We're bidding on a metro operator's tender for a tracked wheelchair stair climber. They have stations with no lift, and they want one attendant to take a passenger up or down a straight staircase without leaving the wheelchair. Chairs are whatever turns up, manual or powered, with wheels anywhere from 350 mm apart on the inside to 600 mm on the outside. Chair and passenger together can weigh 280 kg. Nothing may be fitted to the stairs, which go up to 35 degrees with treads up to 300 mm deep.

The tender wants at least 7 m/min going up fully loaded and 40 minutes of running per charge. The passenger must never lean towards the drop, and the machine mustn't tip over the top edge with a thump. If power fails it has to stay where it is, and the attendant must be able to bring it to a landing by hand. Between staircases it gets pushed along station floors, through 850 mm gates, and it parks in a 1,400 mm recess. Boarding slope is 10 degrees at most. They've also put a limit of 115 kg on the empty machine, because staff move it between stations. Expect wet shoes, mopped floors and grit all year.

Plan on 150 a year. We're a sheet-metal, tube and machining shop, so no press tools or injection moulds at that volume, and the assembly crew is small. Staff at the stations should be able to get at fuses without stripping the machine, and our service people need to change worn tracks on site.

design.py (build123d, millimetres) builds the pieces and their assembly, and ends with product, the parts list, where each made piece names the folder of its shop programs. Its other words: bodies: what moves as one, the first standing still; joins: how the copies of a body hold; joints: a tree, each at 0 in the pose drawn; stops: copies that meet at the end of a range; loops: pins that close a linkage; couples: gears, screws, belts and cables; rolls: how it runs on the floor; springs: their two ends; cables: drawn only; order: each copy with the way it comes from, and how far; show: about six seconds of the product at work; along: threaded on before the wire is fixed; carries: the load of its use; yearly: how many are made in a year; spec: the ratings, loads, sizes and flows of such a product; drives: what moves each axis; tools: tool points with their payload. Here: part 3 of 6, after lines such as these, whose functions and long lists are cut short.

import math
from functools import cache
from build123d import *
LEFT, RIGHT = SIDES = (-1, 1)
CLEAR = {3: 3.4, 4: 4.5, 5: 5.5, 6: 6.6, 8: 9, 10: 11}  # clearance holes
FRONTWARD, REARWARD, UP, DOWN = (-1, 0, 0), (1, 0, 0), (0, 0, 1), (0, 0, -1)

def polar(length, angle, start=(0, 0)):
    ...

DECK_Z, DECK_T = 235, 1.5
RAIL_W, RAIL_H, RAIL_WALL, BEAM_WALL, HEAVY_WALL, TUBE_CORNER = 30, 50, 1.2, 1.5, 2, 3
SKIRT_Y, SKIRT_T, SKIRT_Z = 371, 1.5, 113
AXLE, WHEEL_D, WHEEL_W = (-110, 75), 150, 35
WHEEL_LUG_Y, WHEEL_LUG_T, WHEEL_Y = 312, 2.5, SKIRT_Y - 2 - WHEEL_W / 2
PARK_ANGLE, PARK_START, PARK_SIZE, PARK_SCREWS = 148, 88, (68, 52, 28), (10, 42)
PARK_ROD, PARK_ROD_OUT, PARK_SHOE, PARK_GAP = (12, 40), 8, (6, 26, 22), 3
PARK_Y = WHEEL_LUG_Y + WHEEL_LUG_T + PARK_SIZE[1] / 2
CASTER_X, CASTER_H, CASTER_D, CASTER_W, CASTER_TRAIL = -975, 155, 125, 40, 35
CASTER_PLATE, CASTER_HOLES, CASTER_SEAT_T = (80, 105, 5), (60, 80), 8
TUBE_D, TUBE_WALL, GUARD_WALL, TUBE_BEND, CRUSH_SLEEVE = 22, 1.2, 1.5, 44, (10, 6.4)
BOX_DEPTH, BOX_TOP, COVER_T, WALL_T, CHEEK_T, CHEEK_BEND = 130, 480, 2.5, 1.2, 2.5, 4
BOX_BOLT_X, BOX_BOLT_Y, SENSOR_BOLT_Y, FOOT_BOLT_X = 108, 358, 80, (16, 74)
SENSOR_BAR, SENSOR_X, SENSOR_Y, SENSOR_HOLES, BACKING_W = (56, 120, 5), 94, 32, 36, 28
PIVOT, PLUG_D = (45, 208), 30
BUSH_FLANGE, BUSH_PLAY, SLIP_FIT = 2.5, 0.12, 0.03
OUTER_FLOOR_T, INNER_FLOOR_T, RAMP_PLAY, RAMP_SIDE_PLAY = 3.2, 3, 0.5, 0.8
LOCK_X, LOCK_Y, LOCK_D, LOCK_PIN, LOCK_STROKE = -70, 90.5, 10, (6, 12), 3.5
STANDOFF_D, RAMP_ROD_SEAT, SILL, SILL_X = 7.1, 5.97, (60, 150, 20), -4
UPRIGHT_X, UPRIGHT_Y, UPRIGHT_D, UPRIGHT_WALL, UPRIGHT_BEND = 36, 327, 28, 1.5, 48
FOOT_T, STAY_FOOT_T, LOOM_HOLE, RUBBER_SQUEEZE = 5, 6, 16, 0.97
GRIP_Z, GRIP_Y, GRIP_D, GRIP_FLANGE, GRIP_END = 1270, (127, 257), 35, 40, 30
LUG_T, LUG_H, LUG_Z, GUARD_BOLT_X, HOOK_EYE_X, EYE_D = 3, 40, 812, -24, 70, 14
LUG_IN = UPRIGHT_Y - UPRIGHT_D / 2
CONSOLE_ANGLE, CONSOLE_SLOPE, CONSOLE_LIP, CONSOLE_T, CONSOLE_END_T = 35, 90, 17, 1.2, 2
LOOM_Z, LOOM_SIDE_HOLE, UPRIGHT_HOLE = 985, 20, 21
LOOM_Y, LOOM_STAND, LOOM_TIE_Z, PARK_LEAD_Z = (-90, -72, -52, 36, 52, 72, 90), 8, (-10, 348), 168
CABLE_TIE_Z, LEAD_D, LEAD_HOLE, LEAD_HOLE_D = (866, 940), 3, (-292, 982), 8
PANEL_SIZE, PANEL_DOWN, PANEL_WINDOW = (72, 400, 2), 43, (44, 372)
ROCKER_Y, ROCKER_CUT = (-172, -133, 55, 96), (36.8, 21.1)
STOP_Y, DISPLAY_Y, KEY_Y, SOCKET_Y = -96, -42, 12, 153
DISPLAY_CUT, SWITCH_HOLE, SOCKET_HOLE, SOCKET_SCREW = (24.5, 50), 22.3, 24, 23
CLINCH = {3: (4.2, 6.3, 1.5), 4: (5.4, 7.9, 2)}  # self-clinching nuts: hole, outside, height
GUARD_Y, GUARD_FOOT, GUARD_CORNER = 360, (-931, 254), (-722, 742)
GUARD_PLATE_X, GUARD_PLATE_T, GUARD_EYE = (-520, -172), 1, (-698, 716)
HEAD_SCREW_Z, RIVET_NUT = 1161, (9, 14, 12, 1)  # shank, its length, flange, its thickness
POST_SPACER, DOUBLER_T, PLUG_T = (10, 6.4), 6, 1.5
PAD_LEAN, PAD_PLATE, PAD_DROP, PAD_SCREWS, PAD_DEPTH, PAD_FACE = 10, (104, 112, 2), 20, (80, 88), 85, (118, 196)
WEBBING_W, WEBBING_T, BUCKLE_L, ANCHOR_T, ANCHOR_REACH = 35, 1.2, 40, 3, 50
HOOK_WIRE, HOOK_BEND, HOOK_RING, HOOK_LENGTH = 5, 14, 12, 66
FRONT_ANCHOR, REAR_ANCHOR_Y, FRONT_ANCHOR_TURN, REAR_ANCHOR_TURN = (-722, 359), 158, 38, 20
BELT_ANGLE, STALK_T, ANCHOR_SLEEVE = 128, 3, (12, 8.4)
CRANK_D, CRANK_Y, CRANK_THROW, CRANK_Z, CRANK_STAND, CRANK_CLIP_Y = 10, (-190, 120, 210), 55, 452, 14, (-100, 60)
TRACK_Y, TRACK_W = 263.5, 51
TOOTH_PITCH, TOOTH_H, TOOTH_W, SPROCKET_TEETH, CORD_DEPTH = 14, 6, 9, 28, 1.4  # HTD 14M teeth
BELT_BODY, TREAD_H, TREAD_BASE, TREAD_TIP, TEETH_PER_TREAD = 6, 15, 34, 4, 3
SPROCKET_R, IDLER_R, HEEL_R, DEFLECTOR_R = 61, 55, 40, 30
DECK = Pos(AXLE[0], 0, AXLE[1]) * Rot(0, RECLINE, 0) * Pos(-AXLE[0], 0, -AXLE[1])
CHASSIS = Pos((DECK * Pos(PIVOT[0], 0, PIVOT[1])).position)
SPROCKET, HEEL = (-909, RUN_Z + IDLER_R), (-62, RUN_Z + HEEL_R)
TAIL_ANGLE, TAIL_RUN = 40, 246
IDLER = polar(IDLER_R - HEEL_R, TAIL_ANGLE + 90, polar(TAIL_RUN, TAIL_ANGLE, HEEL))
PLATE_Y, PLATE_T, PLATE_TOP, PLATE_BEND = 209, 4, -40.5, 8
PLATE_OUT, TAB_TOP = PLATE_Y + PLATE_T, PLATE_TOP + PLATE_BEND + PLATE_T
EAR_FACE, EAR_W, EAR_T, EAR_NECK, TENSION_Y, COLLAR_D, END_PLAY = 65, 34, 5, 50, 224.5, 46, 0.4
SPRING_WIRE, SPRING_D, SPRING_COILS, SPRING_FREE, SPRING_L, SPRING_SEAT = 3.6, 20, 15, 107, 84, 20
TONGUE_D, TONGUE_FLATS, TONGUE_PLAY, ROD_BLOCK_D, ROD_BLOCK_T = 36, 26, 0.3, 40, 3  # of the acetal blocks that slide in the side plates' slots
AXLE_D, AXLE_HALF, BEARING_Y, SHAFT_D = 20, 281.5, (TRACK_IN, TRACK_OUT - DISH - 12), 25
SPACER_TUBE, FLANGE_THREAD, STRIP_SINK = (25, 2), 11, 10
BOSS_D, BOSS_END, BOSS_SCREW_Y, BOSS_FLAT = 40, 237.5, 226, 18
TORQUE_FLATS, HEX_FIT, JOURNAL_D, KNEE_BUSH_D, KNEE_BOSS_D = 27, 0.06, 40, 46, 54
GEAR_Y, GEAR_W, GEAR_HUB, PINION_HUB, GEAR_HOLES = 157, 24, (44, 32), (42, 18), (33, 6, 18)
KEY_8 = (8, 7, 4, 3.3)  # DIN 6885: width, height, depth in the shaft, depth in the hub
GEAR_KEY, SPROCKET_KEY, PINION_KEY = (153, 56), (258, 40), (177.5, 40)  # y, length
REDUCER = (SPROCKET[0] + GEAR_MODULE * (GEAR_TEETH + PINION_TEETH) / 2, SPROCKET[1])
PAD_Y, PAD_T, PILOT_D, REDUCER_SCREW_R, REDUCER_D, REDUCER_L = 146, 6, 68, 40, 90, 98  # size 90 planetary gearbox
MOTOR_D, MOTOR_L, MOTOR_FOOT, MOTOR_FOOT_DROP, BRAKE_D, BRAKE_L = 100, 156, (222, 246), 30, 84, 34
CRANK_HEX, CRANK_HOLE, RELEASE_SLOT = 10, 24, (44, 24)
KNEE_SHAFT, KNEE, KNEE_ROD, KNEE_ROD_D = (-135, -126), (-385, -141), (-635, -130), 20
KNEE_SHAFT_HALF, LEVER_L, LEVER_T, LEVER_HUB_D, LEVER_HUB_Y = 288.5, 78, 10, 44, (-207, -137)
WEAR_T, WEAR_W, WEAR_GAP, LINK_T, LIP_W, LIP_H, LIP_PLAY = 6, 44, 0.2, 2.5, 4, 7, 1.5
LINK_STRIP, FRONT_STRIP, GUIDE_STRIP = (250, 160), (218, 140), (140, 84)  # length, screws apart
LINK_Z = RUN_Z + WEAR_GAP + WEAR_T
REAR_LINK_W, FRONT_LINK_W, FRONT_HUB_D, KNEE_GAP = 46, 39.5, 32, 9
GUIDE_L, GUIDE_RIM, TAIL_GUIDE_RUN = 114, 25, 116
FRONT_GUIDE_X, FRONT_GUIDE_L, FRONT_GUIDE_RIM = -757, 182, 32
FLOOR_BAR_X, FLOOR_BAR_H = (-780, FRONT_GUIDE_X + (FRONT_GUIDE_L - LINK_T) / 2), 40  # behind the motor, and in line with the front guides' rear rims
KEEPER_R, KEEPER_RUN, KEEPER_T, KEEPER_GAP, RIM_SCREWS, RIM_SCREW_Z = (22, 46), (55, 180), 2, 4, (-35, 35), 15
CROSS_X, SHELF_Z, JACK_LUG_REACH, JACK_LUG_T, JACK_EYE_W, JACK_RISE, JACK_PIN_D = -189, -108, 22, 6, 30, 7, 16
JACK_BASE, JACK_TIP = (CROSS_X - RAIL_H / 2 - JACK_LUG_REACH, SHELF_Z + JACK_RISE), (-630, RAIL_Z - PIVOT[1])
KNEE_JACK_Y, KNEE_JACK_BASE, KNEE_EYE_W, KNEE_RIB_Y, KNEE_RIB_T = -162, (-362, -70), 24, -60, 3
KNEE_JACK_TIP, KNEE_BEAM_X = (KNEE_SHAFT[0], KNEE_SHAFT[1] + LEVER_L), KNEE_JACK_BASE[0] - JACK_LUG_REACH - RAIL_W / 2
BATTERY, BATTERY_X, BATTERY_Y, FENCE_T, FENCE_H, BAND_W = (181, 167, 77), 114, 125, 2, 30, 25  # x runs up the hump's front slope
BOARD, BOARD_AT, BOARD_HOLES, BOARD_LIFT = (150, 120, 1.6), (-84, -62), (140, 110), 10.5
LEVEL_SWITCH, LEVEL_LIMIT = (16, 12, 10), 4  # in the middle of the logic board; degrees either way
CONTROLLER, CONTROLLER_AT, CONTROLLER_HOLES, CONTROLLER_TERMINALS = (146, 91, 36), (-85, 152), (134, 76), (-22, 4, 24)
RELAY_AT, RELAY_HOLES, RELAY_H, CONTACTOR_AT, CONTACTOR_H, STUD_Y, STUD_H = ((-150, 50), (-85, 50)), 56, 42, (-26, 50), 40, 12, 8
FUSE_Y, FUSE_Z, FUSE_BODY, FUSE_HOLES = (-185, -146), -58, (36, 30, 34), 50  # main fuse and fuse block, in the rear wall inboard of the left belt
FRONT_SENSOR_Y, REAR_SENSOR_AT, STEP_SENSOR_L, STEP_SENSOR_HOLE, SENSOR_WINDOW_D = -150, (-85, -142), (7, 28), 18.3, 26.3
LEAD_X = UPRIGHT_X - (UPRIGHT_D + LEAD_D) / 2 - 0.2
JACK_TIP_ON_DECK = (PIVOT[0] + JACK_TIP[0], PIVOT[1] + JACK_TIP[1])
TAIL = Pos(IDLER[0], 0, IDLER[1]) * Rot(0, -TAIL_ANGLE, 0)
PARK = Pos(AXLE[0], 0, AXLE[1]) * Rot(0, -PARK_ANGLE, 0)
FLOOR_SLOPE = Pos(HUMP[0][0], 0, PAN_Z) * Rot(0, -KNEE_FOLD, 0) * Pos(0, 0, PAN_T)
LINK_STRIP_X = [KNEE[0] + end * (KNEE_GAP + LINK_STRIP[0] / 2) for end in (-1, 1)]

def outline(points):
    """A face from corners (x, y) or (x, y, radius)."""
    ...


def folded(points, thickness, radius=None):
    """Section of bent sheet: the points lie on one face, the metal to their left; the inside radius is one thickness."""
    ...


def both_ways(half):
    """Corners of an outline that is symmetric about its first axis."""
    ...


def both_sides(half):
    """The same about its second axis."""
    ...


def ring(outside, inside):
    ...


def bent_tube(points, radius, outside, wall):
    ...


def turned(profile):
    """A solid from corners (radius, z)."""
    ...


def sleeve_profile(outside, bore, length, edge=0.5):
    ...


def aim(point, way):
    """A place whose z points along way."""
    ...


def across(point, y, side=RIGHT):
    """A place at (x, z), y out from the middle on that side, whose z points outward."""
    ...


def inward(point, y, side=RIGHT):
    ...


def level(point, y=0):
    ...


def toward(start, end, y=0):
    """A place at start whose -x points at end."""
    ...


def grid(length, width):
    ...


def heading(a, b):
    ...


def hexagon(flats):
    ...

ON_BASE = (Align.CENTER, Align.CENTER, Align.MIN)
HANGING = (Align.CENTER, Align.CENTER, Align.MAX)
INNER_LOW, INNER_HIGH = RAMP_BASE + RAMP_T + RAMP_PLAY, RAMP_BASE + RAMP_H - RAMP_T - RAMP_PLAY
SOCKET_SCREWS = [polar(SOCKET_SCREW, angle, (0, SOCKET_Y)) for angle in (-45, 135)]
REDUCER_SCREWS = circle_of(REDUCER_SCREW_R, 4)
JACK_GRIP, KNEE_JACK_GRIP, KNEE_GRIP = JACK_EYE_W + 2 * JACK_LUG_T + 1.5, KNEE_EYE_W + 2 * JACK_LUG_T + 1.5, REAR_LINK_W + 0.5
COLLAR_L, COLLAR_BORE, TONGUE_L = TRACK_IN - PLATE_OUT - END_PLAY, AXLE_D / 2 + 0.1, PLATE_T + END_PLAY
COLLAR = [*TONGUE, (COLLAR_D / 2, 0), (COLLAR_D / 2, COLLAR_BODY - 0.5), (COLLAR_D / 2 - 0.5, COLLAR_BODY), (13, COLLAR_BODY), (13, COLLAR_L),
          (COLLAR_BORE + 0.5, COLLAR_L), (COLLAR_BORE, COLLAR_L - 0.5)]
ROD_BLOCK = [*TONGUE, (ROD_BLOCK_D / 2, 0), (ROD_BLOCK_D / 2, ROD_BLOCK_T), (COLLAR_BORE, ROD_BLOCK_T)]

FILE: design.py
def slide_block(profile):
    """Under z = 0 its tongue has two flats, which slide along x in the side plate's slot."""
    with BuildPart() as block:
        add(turned(profile))
        with Locations([(0, side * (TONGUE_FLATS + TONGUE_D) / 2) for side in SIDES]):
            Box(TONGUE_D, TONGUE_D, TONGUE_L, align=HANGING, mode=Mode.SUBTRACT)
    return block.part


def make_tension_collar():
    """The tension screw passes through it, and the spring presses on its front flat."""
    with BuildPart() as collar:
        add(slide_block(COLLAR))
        with Locations((-SPRING_SEAT, 0)):
            Box(COLLAR_D, COLLAR_D, COLLAR_L, align=(Align.MAX, Align.CENTER, Align.MIN), mode=Mode.SUBTRACT)
        with Locations(aim((0, 0, TENSION_Y - PLATE_OUT - END_PLAY), REARWARD)):
            Hole(CLEAR[8] / 2)
    return collar.part


def make_tension_spring():
    with BuildPart() as spring:
        extrude(ring(SPRING_D, SPRING_D - 2 * SPRING_WIRE), SPRING_L)
    return spring.part


def make_rod_block():
    return slide_block(ROD_BLOCK)


def make_heel_spacer():
    with BuildPart() as spacer:
        extrude(ring(SPACER_TUBE[0], SPACER_TUBE[0] - 2 * SPACER_TUBE[1]), COLLAR_L)
    return spacer.part


# ---------------------------------------------------------------- track guides and knee

def guide_link(width, far, far_hole, rise, strip_x):
    """Channel about the knee pin, with ears for the knee and for its hub at far, above which its sides rise."""
    way, floor, x = math.copysign(1, far[0] - KNEE[0]), LINK_Z - KNEE[1], far[0] - KNEE[0]
    z, ear, far_radius = far[1] - KNEE[1], floor + 2 * LINK_T + 0.2, far_hole / 2 + 4
    tip, top = x + way * far_radius, z + rise
    side_view = [(-way * 11, ear, 10), (way * 16, ear), (way * 16, floor - 1), (x + way * KNEE_GAP, floor - 1), (x + way * KNEE_GAP, ear),
                 (tip, ear, far_radius - KNEE_GAP - 1), (tip, top, far_radius - 2), (x - way * far_radius, top, 60), (-way * 11, 10.5, 10)]
    with BuildPart() as link:
        extrude(Plane.YZ * folded([(-width / 2, 60), (-width / 2, floor), (width / 2, floor), (width / 2, 60)], LINK_T), 300, both=True)
        with BuildSketch(Plane.XZ):
            add(outline(side_view))
            Circle(12 / 2, mode=Mode.SUBTRACT)
            with Locations((x, z)):
                Circle(far_hole / 2 + 0.1, mode=Mode.SUBTRACT)
        extrude(amount=width, both=True, mode=Mode.INTERSECT)
        with Locations([(strip_x - KNEE[0] + end * LINK_STRIP[1] / 2, 0) for end in (-1, 1)]):
            Hole(CLEAR[4] / 2)
    return link.part


def make_rear_link():
    return guide_link(REAR_LINK_W, KNEE_SHAFT, JOURNAL_D, 24, LINK_STRIP_X[1])


def make_front_link():
    return guide_link(FRONT_LINK_W, KNEE_ROD, FRONT_HUB_D, 21, LINK_STRIP_X[0])


FRONT_HUB_Y = (PLATE_OUT + END_PLAY + ROD_BLOCK_T + END_PLAY, TRACK_Y + FRONT_LINK_W / 2 + 3)
REAR_HUB_L, HUB_COLLAR, HUB_BORE = KNEE_SHAFT_HALF - PLATE_Y, (BOSS_END + 0.5 - PLATE_Y, TRACK_Y - REAR_LINK_W / 2 - PLATE_Y), TORQUE_FLATS - 0.2
REAR_HUB = sleeve_profile(JOURNAL_D - SLIP_FIT, HUB_BORE, REAR_HUB_L)
REAR_HUB[3:3] = [(REAR_HUB[2][0], HUB_COLLAR[0]), *[(KNEE_BUSH_D / 2, z) for z in HUB_COLLAR], (REAR_HUB[2][0], HUB_COLLAR[1])]
FRONT_HUB = sleeve_profile(FRONT_HUB_D, KNEE_ROD_D, FRONT_HUB_Y[1] - FRONT_HUB_Y[0])
LEVER_HUB_L, LEVER_SCREW_Z = LEVER_HUB_Y[1] - LEVER_HUB_Y[0], 24
LEVER_HUB = sleeve_profile(LEVER_HUB_D, HUB_BORE, LEVER_HUB_L)


def make_rear_link_hub():
    """Its inner end is the journal that runs in the knee bush."""
    with BuildPart() as hub:
        add(turned(REAR_HUB))
        extrude(hexagon(TORQUE_FLATS + HEX_FIT), REAR_HUB_L, mode=Mode.SUBTRACT)
    return hub.part


def make_front_link_hub():
    with BuildPart() as hub:
        add(turned(FRONT_HUB))
        with Locations(aim((FRONT_HUB_D / 2, 0, 13), REARWARD)):
            Hole(6 / 2, FRONT_HUB_D / 2)
    return hub.part


def make_lever_hub():
    with BuildPart() as hub:
        add(turned(LEVER_HUB))
        extrude(hexagon(TORQUE_FLATS + HEX_FIT), LEVER_HUB_L, mode=Mode.SUBTRACT)
        with Locations(aim((0, -LEVER_HUB_D / 2, LEVER_SCREW_Z), (0, -1, 0))):
            Hole(6 / 2, LEVER_HUB_D / 2)
    return hub.part


def make_knee_lever():
    with BuildPart() as lever:
        with BuildSketch(Plane.XZ):
            add(outline(both_sides([(27.5, -27.5, 27), (27.5, 16, 30), (14, LEVER_L + 15, 14)])))
            Circle(LEVER_HUB_D / 2 + 0.1, mode=Mode.SUBTRACT)
        extrude(amount=LEVER_T / 2, both=True)
        with Locations(across((0, LEVER_L), 0)):
            Hole(JACK_PIN_D / 2)
    return lever.part


RIM_Y = TRACK_Y + REAR_LINK_W / 2


def guide_tray(length, rim, screws_apart):
    """It is welded to the side plate at y = 0, and has a rim on three sides."""
    reach, half, bend = RIM_Y - PLATE_OUT, length / 2, 2 * LINK_T
    with BuildPart() as tray:
        extrude(Plane.XZ * folded([(-half, rim), (-half, 0), (half, 0), (half, rim)], LINK_T), -(reach - bend - LINK_T))
        extrude(Plane.YZ * folded([(1, 0), (reach, 0), (reach, rim)], LINK_T), half - bend - LINK_T, both=True)
        with Locations([(end * screws_apart / 2, TRACK_Y - PLATE_OUT) for end in (-1, 1)]):
            Hole(CLEAR[4] / 2)
    return tray.part


def make_front_guide():
    return guide_tray(FRONT_GUIDE_L, FRONT_GUIDE_RIM, FRONT_STRIP[1])


def make_fixed_guide():
    """On the tail; the keeper is screwed to its rim."""
    with BuildPart() as guide:
        add(guide_tray(GUIDE_L, GUIDE_RIM, GUIDE_STRIP[1]))
        with Locations([aim((x, RIM_Y - PLATE_OUT, RIM_SCREW_Z), (0, 1, 0)) for x in RIM_SCREWS]):
            Hole(CLEAR[4] / 2, LINK_T)
    return guide.part


def make_belt_keeper():
    """About the heel roller's axle; it follows the belt's outer edge round the heel."""
    beside_tail = lambda along, r: polar(r, TAIL_ANGLE - 90, polar(along, TAIL_ANGLE))
    edges = [[(-KEEPER_RUN[0], -r, 4), (*polar(r / math.cos(math.radians(TAIL_ANGLE / 2)), TAIL_ANGLE / 2 - 90), r), (*beside_tail(KEEPER_RUN[1], r), 4)] for r in KEEPER_R]
    screw_r = HEEL[1] - LINK_Z - RIM_SCREW_Z
    with BuildPart() as keeper:
        with BuildSketch(Plane.XZ):
            add(outline(edges[0] + edges[1][::-1]))
            with Locations([beside_tail(TAIL_GUIDE_RUN + x, screw_r + 8) for x in RIM_SCREWS]):
                SlotCenterToCenter(16, 16, rotation=TAIL_ANGLE + 90)
            with Locations([beside_tail(TAIL_GUIDE_RUN + x, screw_r) for x in RIM_SCREWS]):
                Circle(CLEAR[4] / 2, mode=Mode.SUBTRACT)
        extrude(amount=KEEPER_T / 2, both=True)
    return keeper.part


LIPS_APART = TRACK_W + 2 * LIP_PLAY


def wear_strip(length, screws_apart, lips=False):
    """Its top lies on z = 0; the ends are bevelled to lead the belt's teeth in. Lips keep the loaded run from sliding off sideways."""
    width, height = (LIPS_APART + 2 * LIP_W, WEAR_T + LIP_H) if lips else (WEAR_W, WEAR_T)
    with BuildPart() as strip:
        extrude(Plane.XZ * outline(both_sides([(length / 2, 0), (length / 2 - height, -height)])), width / 2, both=True)
        if lips:
            with Locations((0, 0, -WEAR_T)):
                Box(length, LIPS_APART, LIP_H, align=HANGING, mode=Mode.SUBTRACT)
        with Locations([aim((end * screws_apart / 2, 0, -WEAR_T), DOWN) for end in (-1, 1)]):
            CounterSinkHole(CLEAR[4] / 2, STRIP_SINK / 2, WEAR_T, 90)
    return strip.part


def make_front_strip():
    return wear_strip(*FRONT_STRIP, lips=True)


def make_link_strip():
    return wear_strip(*LINK_STRIP, lips=True)


def make_guide_strip():
    return wear_strip(*GUIDE_STRIP)


def make_logic_board():
    with BuildPart() as board:
        with BuildSketch():
            Rectangle(*BOARD[:2])
            with Locations(grid(*BOARD_HOLES)):
                Circle(3.2 / 2, mode=Mode.SUBTRACT)
        extrude(amount=BOARD[2])
    return board.part


# ---------------------------------------------------------------- bought parts

ACROSS_FLATS, HEAD_HEIGHT = {4: 7, 6: 10, 8: 13, 10: 16}, {6: 4, 8: 5.3, 10: 6.4}
NUT_HEIGHT, LOCK_NUT_HEIGHT = {4: 3.2, 6: 5.2, 8: 6.8, 10: 8.4}, {4: 5, 6: 7, 8: 9.2, 10: 11.4}
CAP_HEAD, BUTTON_HEAD = {3: 5.5, 4: 7, 5: 8.5, 6: 10}, {3: (5.7, 1.65), 4: (7.6, 2.2), 5: (9.5, 2.75), 6: (10.5, 3.3), 8: (14, 4.4), 10: (17.5, 5.5)}
WASHER_T = 1.6


@cache
def hex_bolt(d, length):
    with BuildPart() as bolt:
        extrude(hexagon(ACROSS_FLATS[d]), HEAD_HEIGHT[d])
        Cylinder(d / 2, length, align=HANGING)
    return bolt.part


def socket_screw(d, length, head, top, key):
    with BuildPart() as screw:
        add(turned([(0, -length), (d / 2, -length), *head, (0, top)]))
        extrude(Plane.XY.offset(top) * hexagon(key), -0.35 * d, mode=Mode.SUBTRACT)
    return screw.part


@cache
def cap_screw(d, length):
    return socket_screw(d, length, [(d / 2, 0), (CAP_HEAD[d] / 2, 0), (CAP_HEAD[d] / 2, d)], d, 0.8 * d)


@cache
def button_screw(d, length):
    across_head, high = BUTTON_HEAD[d]
    return socket_screw(d, length, [(d / 2, 0), (across_head / 2, 0), (across_head / 2, 0.2 * high), (0.38 * across_head, 0.7 * high), (0.22 * across_head, high)], high, 0.6 * d)


@cache
def countersunk_screw(d, length):
    return socket_screw(d, length, [(d / 2, -0.62 * d), (1.12 * d, 0)], 0, 0.6 * d)


@cache
def set_screw(d, length):
    return socket_screw(d, length, [(d / 2, 0)], 0, d / 2)


@cache
def nut(d, height=None, lock=False):
    with BuildPart() as body:
        extrude(hexagon(ACROSS_FLATS[d]), height or NUT_HEIGHT[d])
        if lock:
            Cylinder(0.46 * ACROSS_FLATS[d], LOCK_NUT_HEIGHT[d], align=ON_BASE)
        Hole(d / 2)
    return body.part


@cache
def washer(bore, outside, thickness):
    with BuildPart() as disc:
        extrude(ring(outside, bore), thickness)
    return disc.part


@cache
def e_clip(groove, outside, thickness):
    with BuildPart() as clip:
        extrude(ring(outside, groove), thickness)
        extrude(outline(both_ways([(0, 0.46 * groove), (outside, 0.46 * groove)])), thickness, mode=Mode.SUBTRACT)
    return clip.part


@cache
def parallel_key(size, length):
    """Stands on its seat, its length along z and its height along +x."""
    with BuildPart() as key:
        with BuildSketch(Plane.YZ):
            SlotOverall(length, size[0], rotation=90)
        extrude(amount=size[1])
    return key.part


def inner_ring(bearing):
    return washer(bearing[0], bearing[1], bearing[3])


def outer_ring(bearing):
    return washer(bearing[1] + 0.2, bearing[2], bearing[3])


@cache
def clinch_nut(d):
    hole, outside, height = CLINCH[d]
    return turned([(d / 2, -0.9), (hole / 2, -0.9), (hole / 2, 0), (outside / 2, 0), (outside / 2, height), (d / 2, height)])


def make_rivet_nut():
    shank, length, flange, thickness = RIVET_NUT
    return turned([(3, -length), (shank / 2, -length), (shank / 2, 0), (flange / 2, 0), (flange / 2, thickness), (3, thickness)])


def make_buffer():
    return turned([(0, -3), (8.4, -3), (10, 0), (0, 0)])


def make_ramp_sill():
    """Lifts the chair's wheels over the hinge rod, to within 8 of the deck's edge."""
    with BuildPart() as sill:
        extrude(Plane.XZ * outline([(0, 0), (0, SILL[2], 1), (3 - SILL[0], 1), (3 - SILL[0], 0)]), SILL[1] / 2, both=True)
    return sill.part


def make_hole_plug():
    r = PLUG_D / 2
    return turned([(0, 1.2), (r + 0.5, 1.2), (r + 1.5, 0), (r, 0), (r, -CHEEK_T), (r + 0.5, -CHEEK_T), (r - 0.6, -CHEEK_T - 4), (r - 1.4, -CHEEK_T - 4), (r - 1.4, 0), (0, 0)])


def snap_bush(hole, grip, flange):
    """Lines a hole for a cable; its flange lies under z = 0."""
    r = hole / 2
    return turned([(r - 1.2, -1.5), (r + flange, -1.5), (r + flange, 0), (r, 0), (r, grip), (r + 0.4, grip), (r - 0.6, grip + 3), (r - 1.2, grip + 3)])


def make_loom_bush():
    return snap_bush(LOOM_HOLE, COVER_T + FOOT_T, 2)


def make_console_bush():
    return snap_bush(LOOM_SIDE_HOLE, CONSOLE_END_T, 1.5)


def make_lead_bush():
    return snap_bush(LEAD_HOLE_D, CONSOLE_T, 1.5)


def make_tie_mount():
    """An adhesive base with its tie round a cable that runs along x."""
    with BuildPart() as mount:
        Box(12.5, 12.5, 3.6, align=ON_BASE)
        extrude(Plane.YZ * Pos(0, LOOM_STAND) * ring(9.6, 7.6), 1.25, both=True)
    return mount.part


def make_tube_plug():
    bore = TUBE_D / 2 - GUARD_WALL + 0.02
    return turned([(0, PLUG_T), (bore, PLUG_T), (bore + 0.6, 0), (bore, 0), (bore, -4), (bore - 0.5, -5), (0, -5)])

def square_plug(side, wall, depth):
    with BuildPart() as plug:
        with BuildSketch():
            RectangleRounded(side, side, TUBE_CORNER)
        extrude(amount=PLUG_T)
        with BuildSketch():
            RectangleRounded(side - 2 * wall + 0.04, side - 2 * wall + 0.04, TUBE_CORNER - wall)
        extrude(amount=-depth)
    return plug.part


def belt_path():
    """The belt's cord line as runs and wraps: gives its length, and a function from a distance along it and an offset outward to (x, z)."""
    cord = TOOTH_H + CORD_DEPTH
    wheels = [(SPROCKET, IDLER_R + cord), (HEEL, HEEL_R + cord), (IDLER, IDLER_R + cord), ((0, 0), -(DEFLECTOR_R + TREAD_H + BELT_BODY - CORD_DEPTH))]
    pairs = list(zip(wheels, wheels[1:] + wheels[:1]))
    ways = [heading(a, b) - math.degrees(math.asin((rb - ra) / math.dist(a, b))) for (a, ra), (b, rb) in pairs]
    legs = []
    for k, ((a, ra), (b, rb)) in enumerate(pairs):
        way, wrap = ways[k], ((ways[(k + 1) % 4] - ways[k]) * math.copysign(1, rb)) % 360
        legs.append((math.sqrt(math.dist(a, b) ** 2 - (rb - ra) ** 2), lambda s, out, a=a, ra=ra, way=way: polar(s, way, polar(ra + out, way - 90, a))))
        legs.append((math.radians(wrap) * abs(rb), lambda s, out, b=b, rb=rb, way=way: polar(rb + out, way - 90 + math.degrees(s / rb), b)))
    total = sum(length for length, _ in legs)

    def point(s, out):
        s %= total
        for length, place in legs:
            if s <= length + 1e-9:
                return place(s, out)
            s -= length

    return total, point


def make_track_belt():
    total, point = belt_path()
    treads = round(total / TOOTH_PITCH / TEETH_PER_TREAD)
    pitch, back = total / treads / TEETH_PER_TREAD, BELT_BODY - CORD_DEPTH
    outside, inside = [], []
    for k in range(treads):
        middle = k * pitch * TEETH_PER_TREAD
        tip = TREAD_TIP / 2 * 0.8
        outside += [point(middle - TREAD_BASE / 2, back), point(middle - tip, back + TREAD_H), point(middle + tip, back + TREAD_H), point(middle + TREAD_BASE / 2, back)]
    for k in range(treads * TEETH_PER_TREAD):
        start, end, following = [point(k * pitch + step, 0.15 - CORD_DEPTH) for step in (-TOOTH_W / 2, TOOTH_W / 2, pitch - TOOTH_W / 2)]
        inside += [Edge.make_three_point_arc(start, point(k * pitch, -CORD_DEPTH - TOOTH_H), end), Edge.make_line(end, following)]
    with BuildPart() as belt:
        extrude(Plane.XZ * Face(Wire.make_polygon(outside), [Wire(inside)]), TRACK_W / 2, both=True)
    return belt.part


# The gearmotor's parts lie along z from the reducer pad's face.

def make_reducer_case():
    with BuildPart() as case:
        add(turned([(17.6, -4), (PILOT_D / 2 - 0.5, -4), (PILOT_D / 2, -3.5), (PILOT_D / 2, 0), (REDUCER_D / 2, 0), (REDUCER_D / 2, REDUCER_L), (30, REDUCER_L), (30, 22), (17.6, 22)]))
        with Locations([aim((x, y, 0), DOWN) for x, y in REDUCER_SCREWS]):
            Hole(6 / 2, 14)
    return case.part


def make_reducer_shaft():
    """With the last planet carrier; the pinion stops on its shoulder."""
    seat, r = PAD_Y - GEAR_Y, (SHAFT_D - SLIP_FIT) / 2
    end = seat - GEAR_W - PINION_HUB[1] + 0.5
    with BuildPart() as shaft:
        add(turned([(0, end), (r - 0.5, end), (r, end + 0.5), (r, seat), (17.5, seat), (17.5, 22.2), (29, 22.2), (29, 60), (7.3, 60), (7.3, 45), (0, 45)]))
        with Locations((SHAFT_D / 2 - KEY_8[2], 0, PAD_Y - PINION_KEY[0])):
            add(parallel_key(KEY_8, PINION_KEY[1]), mode=Mode.SUBTRACT)
    return shaft.part


MOTOR_END, MOTOR_FOOT_X = REDUCER_L + MOTOR_L, FLOOR_BAR_X[0] - LINK_T / 2 - REDUCER[0]


def make_motor_stator():
    """A foot steadies its far end."""
    with BuildPart() as stator:
        with Locations((MOTOR_FOOT_X, -MOTOR_FOOT_DROP, sum(MOTOR_FOOT) / 2)):
            Box(24, 16, MOTOR_FOOT[1] - MOTOR_FOOT[0] + 16, align=(Align.MAX, Align.CENTER, Align.CENTER))
        add(turned([(7.05, REDUCER_L), (MOTOR_D / 2, REDUCER_L), (MOTOR_D / 2, MOTOR_END), (7.05, MOTOR_END), (7.05, MOTOR_END - 14), (35.5, MOTOR_END - 14),
                    (35.5, REDUCER_L + 12), (7.05, REDUCER_L + 12)]))
        with Locations([aim((MOTOR_FOOT_X, -MOTOR_FOOT_DROP, z), REARWARD) for z in MOTOR_FOOT]):
            Hole(6 / 2, 12)
    return stator.part


def make_motor_rotor():
    """From the sun wheel to the hexagon for the rescue crank."""
    start, end = REDUCER_L + 12.2, MOTOR_END - 14.2
    with BuildPart() as rotor:
        add(turned([(0, 45.5), (7, 45.5), (7, start), (12, start), (12, start + 10), (35, start + 10), (35, end - 30), (18, end - 30), (18, end), (7, end), (7, MOTOR_END + BRAKE_L),
                    (0, MOTOR_END + BRAKE_L)]))
        extrude(Plane.XY.offset(MOTOR_END + BRAKE_L) * hexagon(CRANK_HEX), CRANK_HEX)
    return rotor.part


def make_motor_brake():
    with BuildPart() as brake:
        add(turned([(7.1, MOTOR_END), (BRAKE_D / 2, MOTOR_END), (BRAKE_D / 2, MOTOR_END + BRAKE_L, 2), (7.1, MOTOR_END + BRAKE_L)]))
        with Locations(aim((0, BRAKE_D / 2 - 2, MOTOR_END + BRAKE_L / 2), (0, 1, 0))):
            Cylinder(4, TAB_TOP - 2 - REDUCER[1] - BRAKE_D / 2 + 2, align=ON_BASE)
    return brake.part


def actuator_body(eye, pin, barrel, rod, length, motor, motor_y, motor_end):
    """About its base pin, pointing to -x: eye, gear housing, barrel, and the motor beside it."""
    width, radius = eye
    start, end = radius + 9, radius + 52
    with BuildPart() as body:
        extrude(Plane.XZ * outline(both_ways([(radius, radius, radius - 0.5), (-start, radius)])), width / 2, both=True)
        with BuildSketch(Plane.YZ.offset(-start)), Locations((motor_y / 2, 0)):
            SlotCenterToCenter(motor_y, motor + 2)
        extrude(amount=start - end)
        with Locations(aim((-end, 0, 0), FRONTWARD)):
            Cylinder(barrel / 2, length - end, align=ON_BASE)
        with Locations(aim((-end, motor_y, 0), FRONTWARD)):
            Cylinder(motor / 2, motor_end - end, align=ON_BASE)
        with Locations(aim((-length, 0, 0), FRONTWARD)):
            Hole(rod / 2 + 0.05, length - end + 20)
        with Locations(across((0, 0), 0)):
            Hole(pin / 2)
    return body.part


def actuator_rod(eye, pin, rod, length, fork=0):
    """About its end pin, reaching back along +x."""
    width, radius = eye
    with BuildPart() as ram:
        extrude(Plane.XZ * outline(both_ways([(-radius, radius, radius - 0.5), (radius + 19, radius)])), width / 2, both=True)
        with Locations(aim((radius + 19, 0, 0), REARWARD)):
            Cylinder(rod / 2, length - radius - 19, align=ON_BASE)
        if fork:
            Box(2 * radius + 28, fork, 3 * radius, mode=Mode.SUBTRACT)
        with Locations(across((0, 0), 0)):
            Hole(pin / 2)
    return ram.part


def make_tilt_actuator():
    """The rescue crank fits the hexagon on its side."""
    with BuildPart() as actuator:
        add(actuator_body((JACK_EYE_W, 16), JACK_PIN_D, 50, 30, 360, 58, 68, 172))
        extrude(Plane(across((-36, -12), 88)) * hexagon(CRANK_HEX), 20)
    return actuator.part


def make_tilt_actuator_rod():
    return actuator_rod((JACK_EYE_W, 16), JACK_PIN_D, 30, 350)


def make_knee_actuator():
    return actuator_body((KNEE_EYE_W, 15), JACK_PIN_D, 48, 28, 165, 50, 54, 150)


def make_knee_actuator_rod():
    return actuator_rod((KNEE_JACK_GRIP - 0.5, 15), JACK_PIN_D, 28, 170, LEVER_T + 1)


TERMINALS = [(end * (BATTERY[0] / 2 - 14), BATTERY[1] / 2 - 12, BATTERY[2] - 12) for end in (-1, 1)]


def make_battery():
    """Lies on its side, with its terminals toward +y."""
    with BuildPart() as battery:
        with BuildSketch():
            RectangleRounded(*BATTERY[:2], 4)
        extrude(amount=BATTERY[2])
        with Locations([(x, y, z - 4) for x, y, z in TERMINALS]):
            Box(30, 26, 20, align=ON_BASE, mode=Mode.SUBTRACT)
            Cylinder(6, 4, align=ON_BASE)
    return battery.part


def make_battery_strap():
    """Over the battery, down inside each fence, out through its slot and back up."""
    inside, fence, slot = BATTERY[0] / 2, BATTERY[0] / 2 + 1 + FENCE_T, FENCE_H / 2 + 2
    half = [(fence + 1, FENCE_H + 8), (fence + 1, slot - 1), (inside, slot - 1), (inside, BATTERY[2])]
    back = [(inside + 1, BATTERY[2] + 1), (inside + 1, slot), (fence, slot), (fence, FENCE_H + 8)]
    with BuildPart() as strap:
        extrude(Plane.XZ * outline(both_sides(half[::-1] + back[::-1])), BAND_W / 2, both=True)
    return strap.part


def flanged_unit(base, body, holes, size):
    """A housed electric part on a base plate with screw holes."""
    with BuildPart() as unit:
        with BuildSketch():
            RectangleRounded(*base[:2], 3)
            with Locations(holes):
                Circle(size / 2, mode=Mode.SUBTRACT)
        extrude(amount=base[2])
        with BuildSketch(Plane.XY.offset(base[2])):
            RectangleRounded(*body[:2], 3)
        extrude(amount=body[2] - base[2])
    return unit.part


def make_motor_controller():
    with BuildPart() as controller:
        add(flanged_unit((*CONTROLLER[:2], 4), (118, CONTROLLER[1] - 2, CONTROLLER[2]), grid(*CONTROLLER_HOLES), CLEAR[4]))
        with Locations([(-62, y, 22) for y in CONTROLLER_TERMINALS]):  # a two-pole plug for the motor, B- and B+
            Box(8, 12, 10)
        with Locations((61, 0, 22)):  # keyed logic socket
            Box(6, 40, 12)
    return controller.part


def make_reversing_relay():
    with BuildPart() as relay:
        add(flanged_unit((40, RELAY_HOLES + 12, 4), (38, 42, RELAY_H - 6), [(0, end * RELAY_HOLES / 2) for end in (-1, 1)], CLEAR[4]))
        with Locations((0, 0, RELAY_H - 6)):  # keyed socket
            Box(24, 26, 6, align=ON_BASE)
    return relay.part


def make_contactor():
    with BuildPart() as contactor:
        add(flanged_unit((48, RELAY_HOLES + 12, 4), (46, 44, CONTACTOR_H), [(0, end * RELAY_HOLES / 2) for end in (-1, 1)], CLEAR[4]))
        with Locations([(0, end * STUD_Y, CONTACTOR_H) for end in (-1, 1)]):
            Cylinder(4, STUD_H, align=ON_BASE)
    return contactor.part


def panel_fuses(cover):
    """Its body lies under z = 0, inside the wall; the fuses are drawn out under a sealed cover."""
    with BuildPart() as unit:
        add(flanged_unit((FUSE_HOLES + 12, FUSE_BODY[1] + 6, 3), (*FUSE_BODY[:2], cover), [(end * FUSE_HOLES / 2, 0) for end in (-1, 1)], CLEAR[4]))
        with BuildSketch():
            RectangleRounded(*FUSE_BODY[:2], 3)
        extrude(amount=-FUSE_BODY[2])
    return unit.part


def make_fuse_holder():
    return panel_fuses(18)


def make_fuse_block():
    return panel_fuses(12)


def make_step_sensor():
    """M18 barrel, looking along -z; z = 0 is the face that it stands on."""
    with BuildPart() as sensor:
        with Locations((0, 0, -STEP_SENSOR_L[0])):
            Cylinder(9, sum(STEP_SENSOR_L), align=ON_BASE)
        extrude(hexagon(24), 4)
    return sensor.part


def ring_nut(thread, flats, height):
    with BuildPart() as body:
        extrude(hexagon(flats), height)
        Hole(thread / 2)
    return body.part


def make_level_switch():
    with BuildPart() as switch:
        Box(*LEVEL_SWITCH, align=ON_BASE)
    return switch.part


def make_lean_sensor():
    return flanged_unit((SENSOR_HOLES + 12, 36, 4), (24, 34, 24), [(end * SENSOR_HOLES / 2, 0) for end in (-1, 1)], CLEAR[4])


def wheel_profile(diameter, width, bore):
    r, w = diameter / 2, width / 2
    return both_ways([(bore / 2, w), (18, w), (20, w - 6), (r - 18, w - 6), (r - 16, w), (r, w, 7)])


def make_floor_wheel():
    return turned(wheel_profile(WHEEL_D, WHEEL_W, 15.1))


def make_wheel_sleeve():
    """The inner rings of the wheel's bearings, and the spacers that they are clamped between."""
    inner, outer = WHEEL_LUG_Y + WHEEL_LUG_T - WHEEL_Y, SKIRT_Y - WHEEL_Y
    return turned([(5.05, outer), (10, outer), (10, WHEEL_W / 2 + 0.2), (7.5, WHEEL_W / 2 + 0.2), (7.5, -WHEEL_W / 2 - 0.2), (10, -WHEEL_W / 2 - 0.2), (10, inner), (5.05, inner)])


def make_caster_plate():
    with BuildPart() as plate:
        with BuildSketch():
            RectangleRounded(*CASTER_PLATE[:2], 8)
            with Locations(grid(*CASTER_HOLES)):
                Circle(CLEAR[8] / 2, mode=Mode.SUBTRACT)
        extrude(amount=-CASTER_PLATE[2])
        add(turned([(0, -3), (30, -3), (30, -11), (8, -11), (8, -15.2), (12, -15.2), (12, -18), (0, -18)]))
    return plate.part


CASTER_AXLE = (CASTER_TRAIL, CASTER_D / 2 - CASTER_H)


def make_caster_fork():
    inside, (x, z) = CASTER_W / 2 + 0.3, CASTER_AXLE
    with BuildPart() as fork:
        extrude(Plane.XZ * outline([(-30, -11.1), (34, -11.1), (x + 14, z - 12, 12), (x - 12, z - 12, 10), (-30, -30)]), inside + 3, both=True)
        with Locations((0, 0, -15.1)):
            Box(200, 2 * inside, 200, align=HANGING, mode=Mode.SUBTRACT)
        Hole(8.05)
        with Locations(across(CASTER_AXLE, 0)):
            Cylinder(6, 2 * inside + 14)
    return fork.part


def make_caster_wheel():
    return turned(wheel_profile(CASTER_D, CASTER_W, 12.1))


def make_parking_actuator():
    """Along x from its mouth, its tapped holes toward -y; the knob on its far end turns the screw by hand."""
    with BuildPart() as actuator:
        with BuildSketch(Plane.YZ):
            RectangleRounded(*PARK_SIZE[1:], 3)
        extrude(amount=PARK_SIZE[0])
        with BuildSketch(Plane.YZ.offset(PARK_SIZE[0])), Locations((PARK_ROD_OUT, 0)):
            Circle(12)
            with PolarLocations(13, 8):
                Circle(2.5, mode=Mode.SUBTRACT)
        extrude(amount=12)
        with Locations(aim((0, PARK_ROD_OUT, 0), FRONTWARD)):
            Hole(PARK_ROD[0] / 2 + 0.05, PARK_ROD[1])
        with Locations([across((x, 0), PARK_SIZE[1] / 2, LEFT) for x in PARK_SCREWS]):
            Hole(4 / 2, 7)
    return actuator.part


def make_parking_shoe():
    """Along x from the actuator's mouth, clear of the tyre."""
    face = WHEEL_D / 2 + PARK_GAP - PARK_START
    with BuildPart() as shoe:
        with BuildSketch(Plane.YZ.offset(face)):
            RectangleRounded(*PARK_SHOE[1:], 3)
        extrude(amount=PARK_SHOE[0])
        extrude(Plane.YZ.offset(face) * ring(PARK_ROD[0], 0), PARK_ROD[1] - face)
    return shoe.part


def make_ramp_lock():
    """Pressed through both flanges of the inner ramp; its top lies on z = 0."""
    r, length = LOCK_D / 2 + 0.045, INNER_HIGH - INNER_LOW - 0.5
    pin, floor = LOCK_PIN[0] / 2 + 0.05, RAMP_PLAY - LOCK_PIN[1]
    return turned([(0, -length), (r - 0.5, -length), (r, 1 - length), (r, 0), (pin, 0), (pin, floor), (0, floor)])


def make_ramp_lock_pin():
    return turned([(0, RAMP_PLAY - LOCK_PIN[1]), (LOCK_PIN[0] / 2, RAMP_PLAY - LOCK_PIN[1]), (LOCK_PIN[0] / 2, RAMP_PLAY, 0.8), (0, RAMP_PLAY)])


def make_rescue_crank():
    start, bend, end = CRANK_Y
    with BuildPart() as crank:
        add(bent_tube([(0, start + 20, 0), (0, bend, 0), (CRANK_THROW, bend, 0), (CRANK_THROW, end, 0)], 1.5 * CRANK_D, CRANK_D, 0))
        extrude(Plane.XZ.offset(-start) * ring(15, 0), -25)
        extrude(Plane.XZ.offset(-start) * hexagon(CRANK_HEX + 0.1), -CRANK_HEX, mode=Mode.SUBTRACT)
    return crank.part


def make_crank_clip():
    with BuildPart() as clip:
        extrude(Plane.XZ * outline(both_ways([(0, 6.5), (CRANK_STAND + 5, 6.5, 1.5)])), 6, both=True)
        with BuildSketch(Plane.XZ), Locations((CRANK_STAND, 0)):
            Circle(CRANK_D / 2)
            Rectangle(CRANK_D, CRANK_D - 1, align=(Align.MIN, Align.CENTER))
        extrude(amount=6, both=True, mode=Mode.SUBTRACT)
        with Locations(aim((0, 0, 0), FRONTWARD)):
            Hole(4 / 2, 8)
    return clip.part


def make_grip():
    """Along z from its inner end; fluted, with a flange at the upright."""
    length, r, bore, neck = GRIP_Y[1] - GRIP_Y[0], GRIP_D / 2, RUBBER_SQUEEZE * UPRIGHT_D / 2, RUBBER_SQUEEZE * 8
    with BuildPart() as grip:
        add(turned([(neck, 0), (r, 0, 4), (r, length - 9), (GRIP_FLANGE / 2, length - 6), (GRIP_FLANGE / 2, length, 1.5), (bore, length), (bore, GRIP_END), (neck, GRIP_END)]))
        with Locations((0, 0, 14)), PolarLocations(r + 0.6, 8):
            Cylinder(1.5, length - 30, align=ON_BASE, mode=Mode.SUBTRACT)
    return grip.part


def make_run_button():
    return turned([(0, -4), (7, -4, 1.5), (7, -1.5), (10, -1.5), (10, 0), (8, 0), (8, 28), (0, 28)])


def make_grip_plug():
    return turned([(0, -1.5), (10, -1.5), (10, 0), (8, 0), (8, 12), (0, 12)])


def snap_in(cut, bezel, depth):
    """Body of a panel part: bezel above z = 0, and a barb on each end behind the panel."""
    with BuildPart() as body:
        with BuildSketch():
            RectangleRounded(*bezel[:2], 2)
        extrude(amount=bezel[2])
        Box(cut[0] - 0.2, cut[1] - 0.2, depth, align=HANGING)
        extrude(Plane.XZ * outline(both_sides([(cut[0] / 2 + 0.5, -PANEL_SIZE[2]), (cut[0] / 2 - 0.2, -9)])), 4, both=True)
    return body.part


def make_rocker_switch():
    with BuildPart() as switch:
        add(snap_in(ROCKER_CUT, (48, 26, 3), 30))
        extrude(Plane.XZ * outline([(-19, 3), (19, 3), (18, 10, 1.5), (0, 7, 20), (-18, 10, 1.5)]), 9, both=True)
    return switch.part


def make_charge_display():
    with BuildPart() as display:
        add(snap_in(DISPLAY_CUT, (32, 58, 4), 24))
        with Locations((0, 0, 3)):
            Box(18, 42, 2, align=ON_BASE, mode=Mode.SUBTRACT)
    return display.part


def make_legend_plate():
    with BuildPart() as plate:
        with BuildSketch():
            RectangleRounded(48, 38, 3)
            Circle(SWITCH_HOLE / 2, mode=Mode.SUBTRACT)
        extrude(amount=1)
    return plate.part


def make_stop_button():
    return turned([(0, -42), (10.5, -42), (10.5, -12), (11, -12), (11, 0), (14.5, 0), (14.5, 10), (10, 10), (10, 15), (17, 15, 1), (17, 27, 6), (0, 28)])


def make_key_switch():
    with BuildPart() as switch:
        add(turned([(0, -34), (10.5, -34), (10.5, -12), (11, -12), (11, 0), (14.5, 0), (13, 6), (9, 6), (9, 10), (0, 10)]))
        with Locations((0, 0, 10)):
            Box(10, 2, 6, align=HANGING, mode=Mode.SUBTRACT)
    return switch.part


def make_charging_socket():
    with BuildPart() as socket:
        with BuildSketch():
            add(outline([(*polar(reach, angle), r) for reach, angle, r in ((34, -45, 6), (22, 45, 15), (34, 135, 6), (22, 225, 15))]))
            with Locations([(x, y - SOCKET_Y) for x, y in SOCKET_SCREWS]):
                Circle(CLEAR[3] / 2, mode=Mode.SUBTRACT)
        extrude(amount=2)
        add(turned([(0, -24), (11.8, -24), (11.8, 1), (14, 1), (14, 8), (16, 8), (16, 12, 2), (0, 12)]))
    return socket.part


def make_headrest_pad():
    with BuildPart() as pad:
        for depth, size in ((0, (PAD_PLATE[0] + 2, PAD_PLATE[1] + 6)), (PAD_DEPTH - 18, PAD_FACE), (PAD_DEPTH, (PAD_FACE[0] - 8, PAD_FACE[1] - 8))):
            with BuildSketch(Plane.XY.offset(-depth)):
                RectangleRounded(*size, 4 + depth / 8)
        loft(ruled=True)
        with Locations(grid(*PAD_SCREWS)):
            Hole(5 / 2, 12)
    return pad.part


def belt_stalk(length):
    """Steel strap of the seat belt, from its bolt along +x."""
    with BuildPart() as stalk:
        with BuildSketch(Plane.XZ):
            with Locations((length / 2, 0)):
                SlotCenterToCenter(length, 22)
            Circle(CLEAR[8] / 2, mode=Mode.SUBTRACT)
        extrude(amount=-STALK_T)
    return stalk.part


def make_belt_retractor():
    with BuildPart() as retractor:
        add(belt_stalk(70))
        with BuildSketch(Plane.XZ.offset(-STALK_T)), Locations((88, 0)):
            RectangleRounded(60, 56, 12)
        extrude(amount=52)
        with Locations((124, -23, 0)):  # the tongue, drawn in
            Box(16, 44, 8)
        with Locations((142, -23, 0)):
            Box(24, 24, 3)
    return retractor.part


def make_belt_buckle():
    with BuildPart() as buckle:
        add(belt_stalk(70))
        for x, width in ((58, 38), (129, 46), (132, 40)):
            with BuildSketch(Plane.YZ.offset(x)), Locations((16, 0)):
                RectangleRounded(32 - 6 * (x > 130), width, 6)
        loft(ruled=True)
        with BuildSketch(Plane.XZ.offset(-18)):  # seam between the shell's halves
            add(outline([(58, -30), (133, -30), (133, 30), (58, 30)]))
            add(outline([(58, -18.2), (129, -22.2), (131.2, -19.6), (131.2, 19.6), (129, 22.2), (58, 18.2)]), mode=Mode.SUBTRACT)
        extrude(amount=0.8, mode=Mode.SUBTRACT)
        with Locations((132, 10, 0)):
            Box(50, 3.5, 25, mode=Mode.SUBTRACT)
    return buckle.part


def make_cable_tie():
    """Round the upright, and round the lead that runs up its front."""
    def band(wall):
        big, small, apart = UPRIGHT_D / 2 + wall, LEAD_D / 2 + 0.2 + wall, UPRIGHT_X - LEAD_X
        lean = math.asin((big - small) / apart)
        return outline([(-big, -big, big - 0.01), (big, -big, big - 0.01), (big, big * math.tan(lean / 2), big - 0.01), (0, big / math.sin(lean), small),
                        (-big, big * math.tan(lean / 2), big - 0.01)])

    with BuildPart() as tie:
        extrude(band(1), 1.8, both=True)
        extrude(band(0), 1.8, both=True, mode=Mode.SUBTRACT)
    return tie.part


def make_anchor_plate():
    """From its bolt along +x to the bar that the webbing is sewn round."""
    half = WEBBING_W / 2 + 8
    with BuildPart() as plate:
        with BuildSketch():
            add(outline(both_ways([(-13, 8, 9), (ANCHOR_REACH - 20, half, 10), (ANCHOR_REACH + 4, half, 5)])))
            Circle(CLEAR[8] / 2, mode=Mode.SUBTRACT)
            with Locations((ANCHOR_REACH - 7, 0)):
                RectangleRounded(6, WEBBING_W + 3, 1, mode=Mode.SUBTRACT)
        extrude(amount=ANCHOR_T)
    return plate.part


def make_cam_buckle():
    with BuildPart() as buckle:
        extrude(Plane.XZ * outline([(-BUCKLE_L / 2, -6, 3), (BUCKLE_L / 2, -6, 3), (BUCKLE_L / 2, 8, 5), (-BUCKLE_L / 2, 13, 6)]), WEBBING_W / 2 + 4, both=True)
        Box(BUCKLE_L, WEBBING_W + 0.6, 7, mode=Mode.SUBTRACT)
        with Locations((0, 0, 7)):
            Box(BUCKLE_L, WEBBING_W - 2, 10, align=ON_BASE, mode=Mode.SUBTRACT)
        with Locations(across((-9, 8.5), 0)):  # the cam
            Cylinder(4.5, WEBBING_W)
    return buckle.part


def make_strap_hook():
    """Its crown is the origin, and it hangs along +x."""
    ring_x = HOOK_LENGTH - HOOK_RING
    wire = [(HOOK_BEND + 6, -HOOK_BEND, 0), (0, -HOOK_BEND, 0), (0, HOOK_BEND, 0), (HOOK_BEND + 8, HOOK_BEND, 0), (ring_x - 8, HOOK_BEND - 8, 0)]
    with BuildPart() as hook:
        add(bent_tube(wire, HOOK_BEND - 0.5, HOOK_WIRE - 0.2, 0))
        with Locations((ring_x, HOOK_BEND, 0)):
            Torus(HOOK_RING, HOOK_WIRE / 2)
    return hook.part


def ribbon(points, start_way, end_way, wide_ways, end_width=WEBBING_W):
    """Webbing through the points; wide_ways are the directions of its width, from start to end."""
    line = Edge.make_spline([Vector(p) for p in points], [Vector(start_way).normalized(), Vector(end_way).normalized()])
    count, sections = max(round(line.length / 22), 6), []
    for k in range(count + 1):
        share = k / count
        step = min(int(share * (len(wide_ways) - 1)), len(wide_ways) - 2)
        part = share * (len(wide_ways) - 1) - step
        part = part * part * (3 - 2 * part)
        along, wide = line % share, Vector(wide_ways[step]) * (1 - part) + Vector(wide_ways[step + 1]) * part
        width = WEBBING_W + (end_width - WEBBING_W) * max(0, 1 - (count - k) / 2)
        sections.append(Wire.make_rect(width, WEBBING_T, Plane(line @ share, x_dir=wide - along * wide.dot(along), z_dir=along)))
    return Solid.make_loft(sections)


def strap_place(origin, along, wide):
    along = Vector(along).normalized()
    return Plane(origin, x_dir=along, z_dir=along.cross(Vector(wide))).location


def way_of(place, way):
    return (place * Pos(way)).position - place.position


def front_tie(side, buckle, run, tail, wide):
    anchor = Pos(FRONT_ANCHOR[0], side * FRONT_ANCHOR[1], DECK_Z + WASHER_T) * Rot(0, 0, -side * FRONT_ANCHOR_TURN)
    hook = strap_place((HOOK_EYE_X - 0.7, side * (LUG_IN - LUG_T / 2), LUG_Z - 4), (-0.17, 0, -0.98), (0, -side, 0))
    return dict(anchor=anchor, buckle=strap_place(buckle, hook.position - Vector(12, side * 14, 72) - Vector(buckle), wide), hook=hook, run=run, tail=tail)


def rear_tie(side, buckle, run, tail, wide):
    anchor = Pos(BOX_BOLT_X, side * REAR_ANCHOR_Y, BOX_TOP + WASHER_T) * Rot(0, 0, 180 - side * REAR_ANCHOR_TURN)
    hook = strap_place((GUARD_EYE[0] + 3, side * GUARD_Y, GUARD_EYE[1] - 1.5), (0.85, -side * 0.25, -0.46), (0, -side, 0))
    return dict(anchor=anchor, buckle=strap_place(buckle, hook.position - Vector(buckle), wide), hook=hook, run=run, tail=tail)


TIES = [front_tie(LEFT, (-110, -298, 652), [(-610, -305, 285), (-410, -312, 420)], [(-170, -280, 555), (-165, -280, 440), (-140, -278, 300), (-130, -276, 255)], (0.4, 0.6, -0.7)),
        front_tie(RIGHT, (-75, 292, 606), [(-610, 305, 292), (-280, 312, 486)], [(-92, 268, 520), (-108, 268, 430), (-104, 266, 330), (-100, 266, 270)], (0.4, 0.6, -0.6)),
        rear_tie(LEFT, (-490, -283, 617), [(-75, -182, 508), (-215, -208, 530)],
                 [(-500, -262, 520), (-540, -258, 410), (-600, -250, 320), (-612, -240, 265), (-560, -226, 248)], (0.3, 1, 0)),
        rear_tie(RIGHT, (-425, 258, 618), [(-45, 186, 526), (-190, 208, 566)], [(-412, 246, 548), (-440, 244, 470), (-490, 244, 370)], (-0.3, -1, 0))]


def tie_down_webbing(tie):
    anchor, buckle, hook = tie["anchor"], tie["buckle"], tie["hook"]
    at = lambda place, *point: (place * Pos(point)).position
    along, wide = way_of(buckle, (1, 0, 0)), way_of(buckle, (0, 1, 0))
    flat = way_of(anchor, (0, 1, 0))
    flat *= math.copysign(1, flat.dot(wide))
    gathered = way_of(hook, (0, 1, 0))
    gathered *= math.copysign(1, gathered.dot(wide))
    under = math.copysign(1.9, -way_of(buckle, (0, 0, 1)).Z)
    knot = hook * Pos(HOOK_LENGTH + 2, HOOK_BEND, 0)
    mouth = BUCKLE_L / 2 + 2
    with BuildPart() as webbing:
        with Locations(anchor * Pos(ANCHOR_REACH + 3, 0, ANCHOR_T / 2)):  # the sewn eye round the anchor's bar
            Box(17, WEBBING_W + 0.4, ANCHOR_T + 2 * WEBBING_T)
        with Locations(anchor * Pos(ANCHOR_REACH, 0, ANCHOR_T / 2)):
            Box(8, 2 * WEBBING_W, ANCHOR_T, mode=Mode.SUBTRACT)
        add(ribbon([at(anchor, ANCHOR_REACH + 8, 0, ANCHOR_T / 2), *tie["run"], at(buckle, -mouth, 0, -under)], way_of(anchor, (1, 0, 0.25)), along, [flat, wide, wide]))
        with Locations(buckle):
            Box(BUCKLE_L + 10, WEBBING_W + 0.6, 7)
        add(ribbon([at(buckle, -mouth, 0, under), *tie["tail"]], -along + Vector(0, 0, -0.5), Vector(tie["tail"][-1]) - Vector(tie["tail"][-2]), [wide, wide]))
        add(ribbon([at(buckle, mouth, 0, 0), at(knot, 4, 0, 0)], along, way_of(hook, (-0.6, 0, 0)) + along, [wide, gathered], 14))
        with Locations(knot):  # gathered round the hook's ring
            Box(16, 15, 9)
        with Locations(hook * Pos(HOOK_LENGTH - HOOK_RING, HOOK_BEND, 0)):
            Torus(HOOK_RING, HOOK_WIRE / 2, mode=Mode.SUBTRACT)
    return webbing.part


# ---------------------------------------------------------------- assembly

def turned_over(side):
    return Rot(180 * (side == LEFT), 0, 0)


def turned_round(side):
    return Rot(0, 0, 180 * (side == LEFT))


def up(height):
    return Pos(0, 0, height)


def behind(depth):
    """From a screw's place to its nut, on the far side of the work."""
    return Pos(0, 0, -depth) * Rot(180, 0, 0)


CROSSWISE, ON_EDGE = Rot(0, 0, 90), Rot(90, 0, 0)
JACK_END = tuple((DECK * level(JACK_TIP_ON_DECK)).position - CHASSIS.position)[::2]
JACK, KNEE_JACK = CHASSIS * toward(JACK_BASE, JACK_END), CHASSIS * toward(KNEE_JACK_BASE, KNEE_JACK_TIP, KNEE_JACK_Y)
JACK_ROD, KNEE_JACK_ROD = JACK * Pos(-math.dist(JACK_BASE, JACK_END), 0, 0), KNEE_JACK * Pos(-math.dist(KNEE_JACK_BASE, KNEE_JACK_TIP), 0, 0)
JACK_LUG_Y, KNEE_LUG_Y = [(width + JACK_LUG_T + 1) / 2 for width in (JACK_EYE_W, KNEE_EYE_W)]
MOTOR = CHASSIS * inward(REDUCER, PAD_Y)
GEARS = [CHASSIS * inward(SPROCKET, GEAR_Y + GEAR_W), CHASSIS * across(REDUCER, GEAR_Y)]  # drive gear and pinion
BATTERIES = [FLOOR_SLOPE * Pos(BATTERY_X, side * BATTERY_Y, 0) * turned_round(side) for side in SIDES]
TENSIONERS = [CHASSIS * TAIL * aim((0, side * TENSION_Y, 0), REARWARD) for side in SIDES]
PIVOTS = CHASSIS * Rot(0, -TAIL_ANGLE, 0)
PARKS = [DECK * PARK * Pos(PARK_START, side * PARK_Y, 0) * turned_over(side) for side in SIDES]
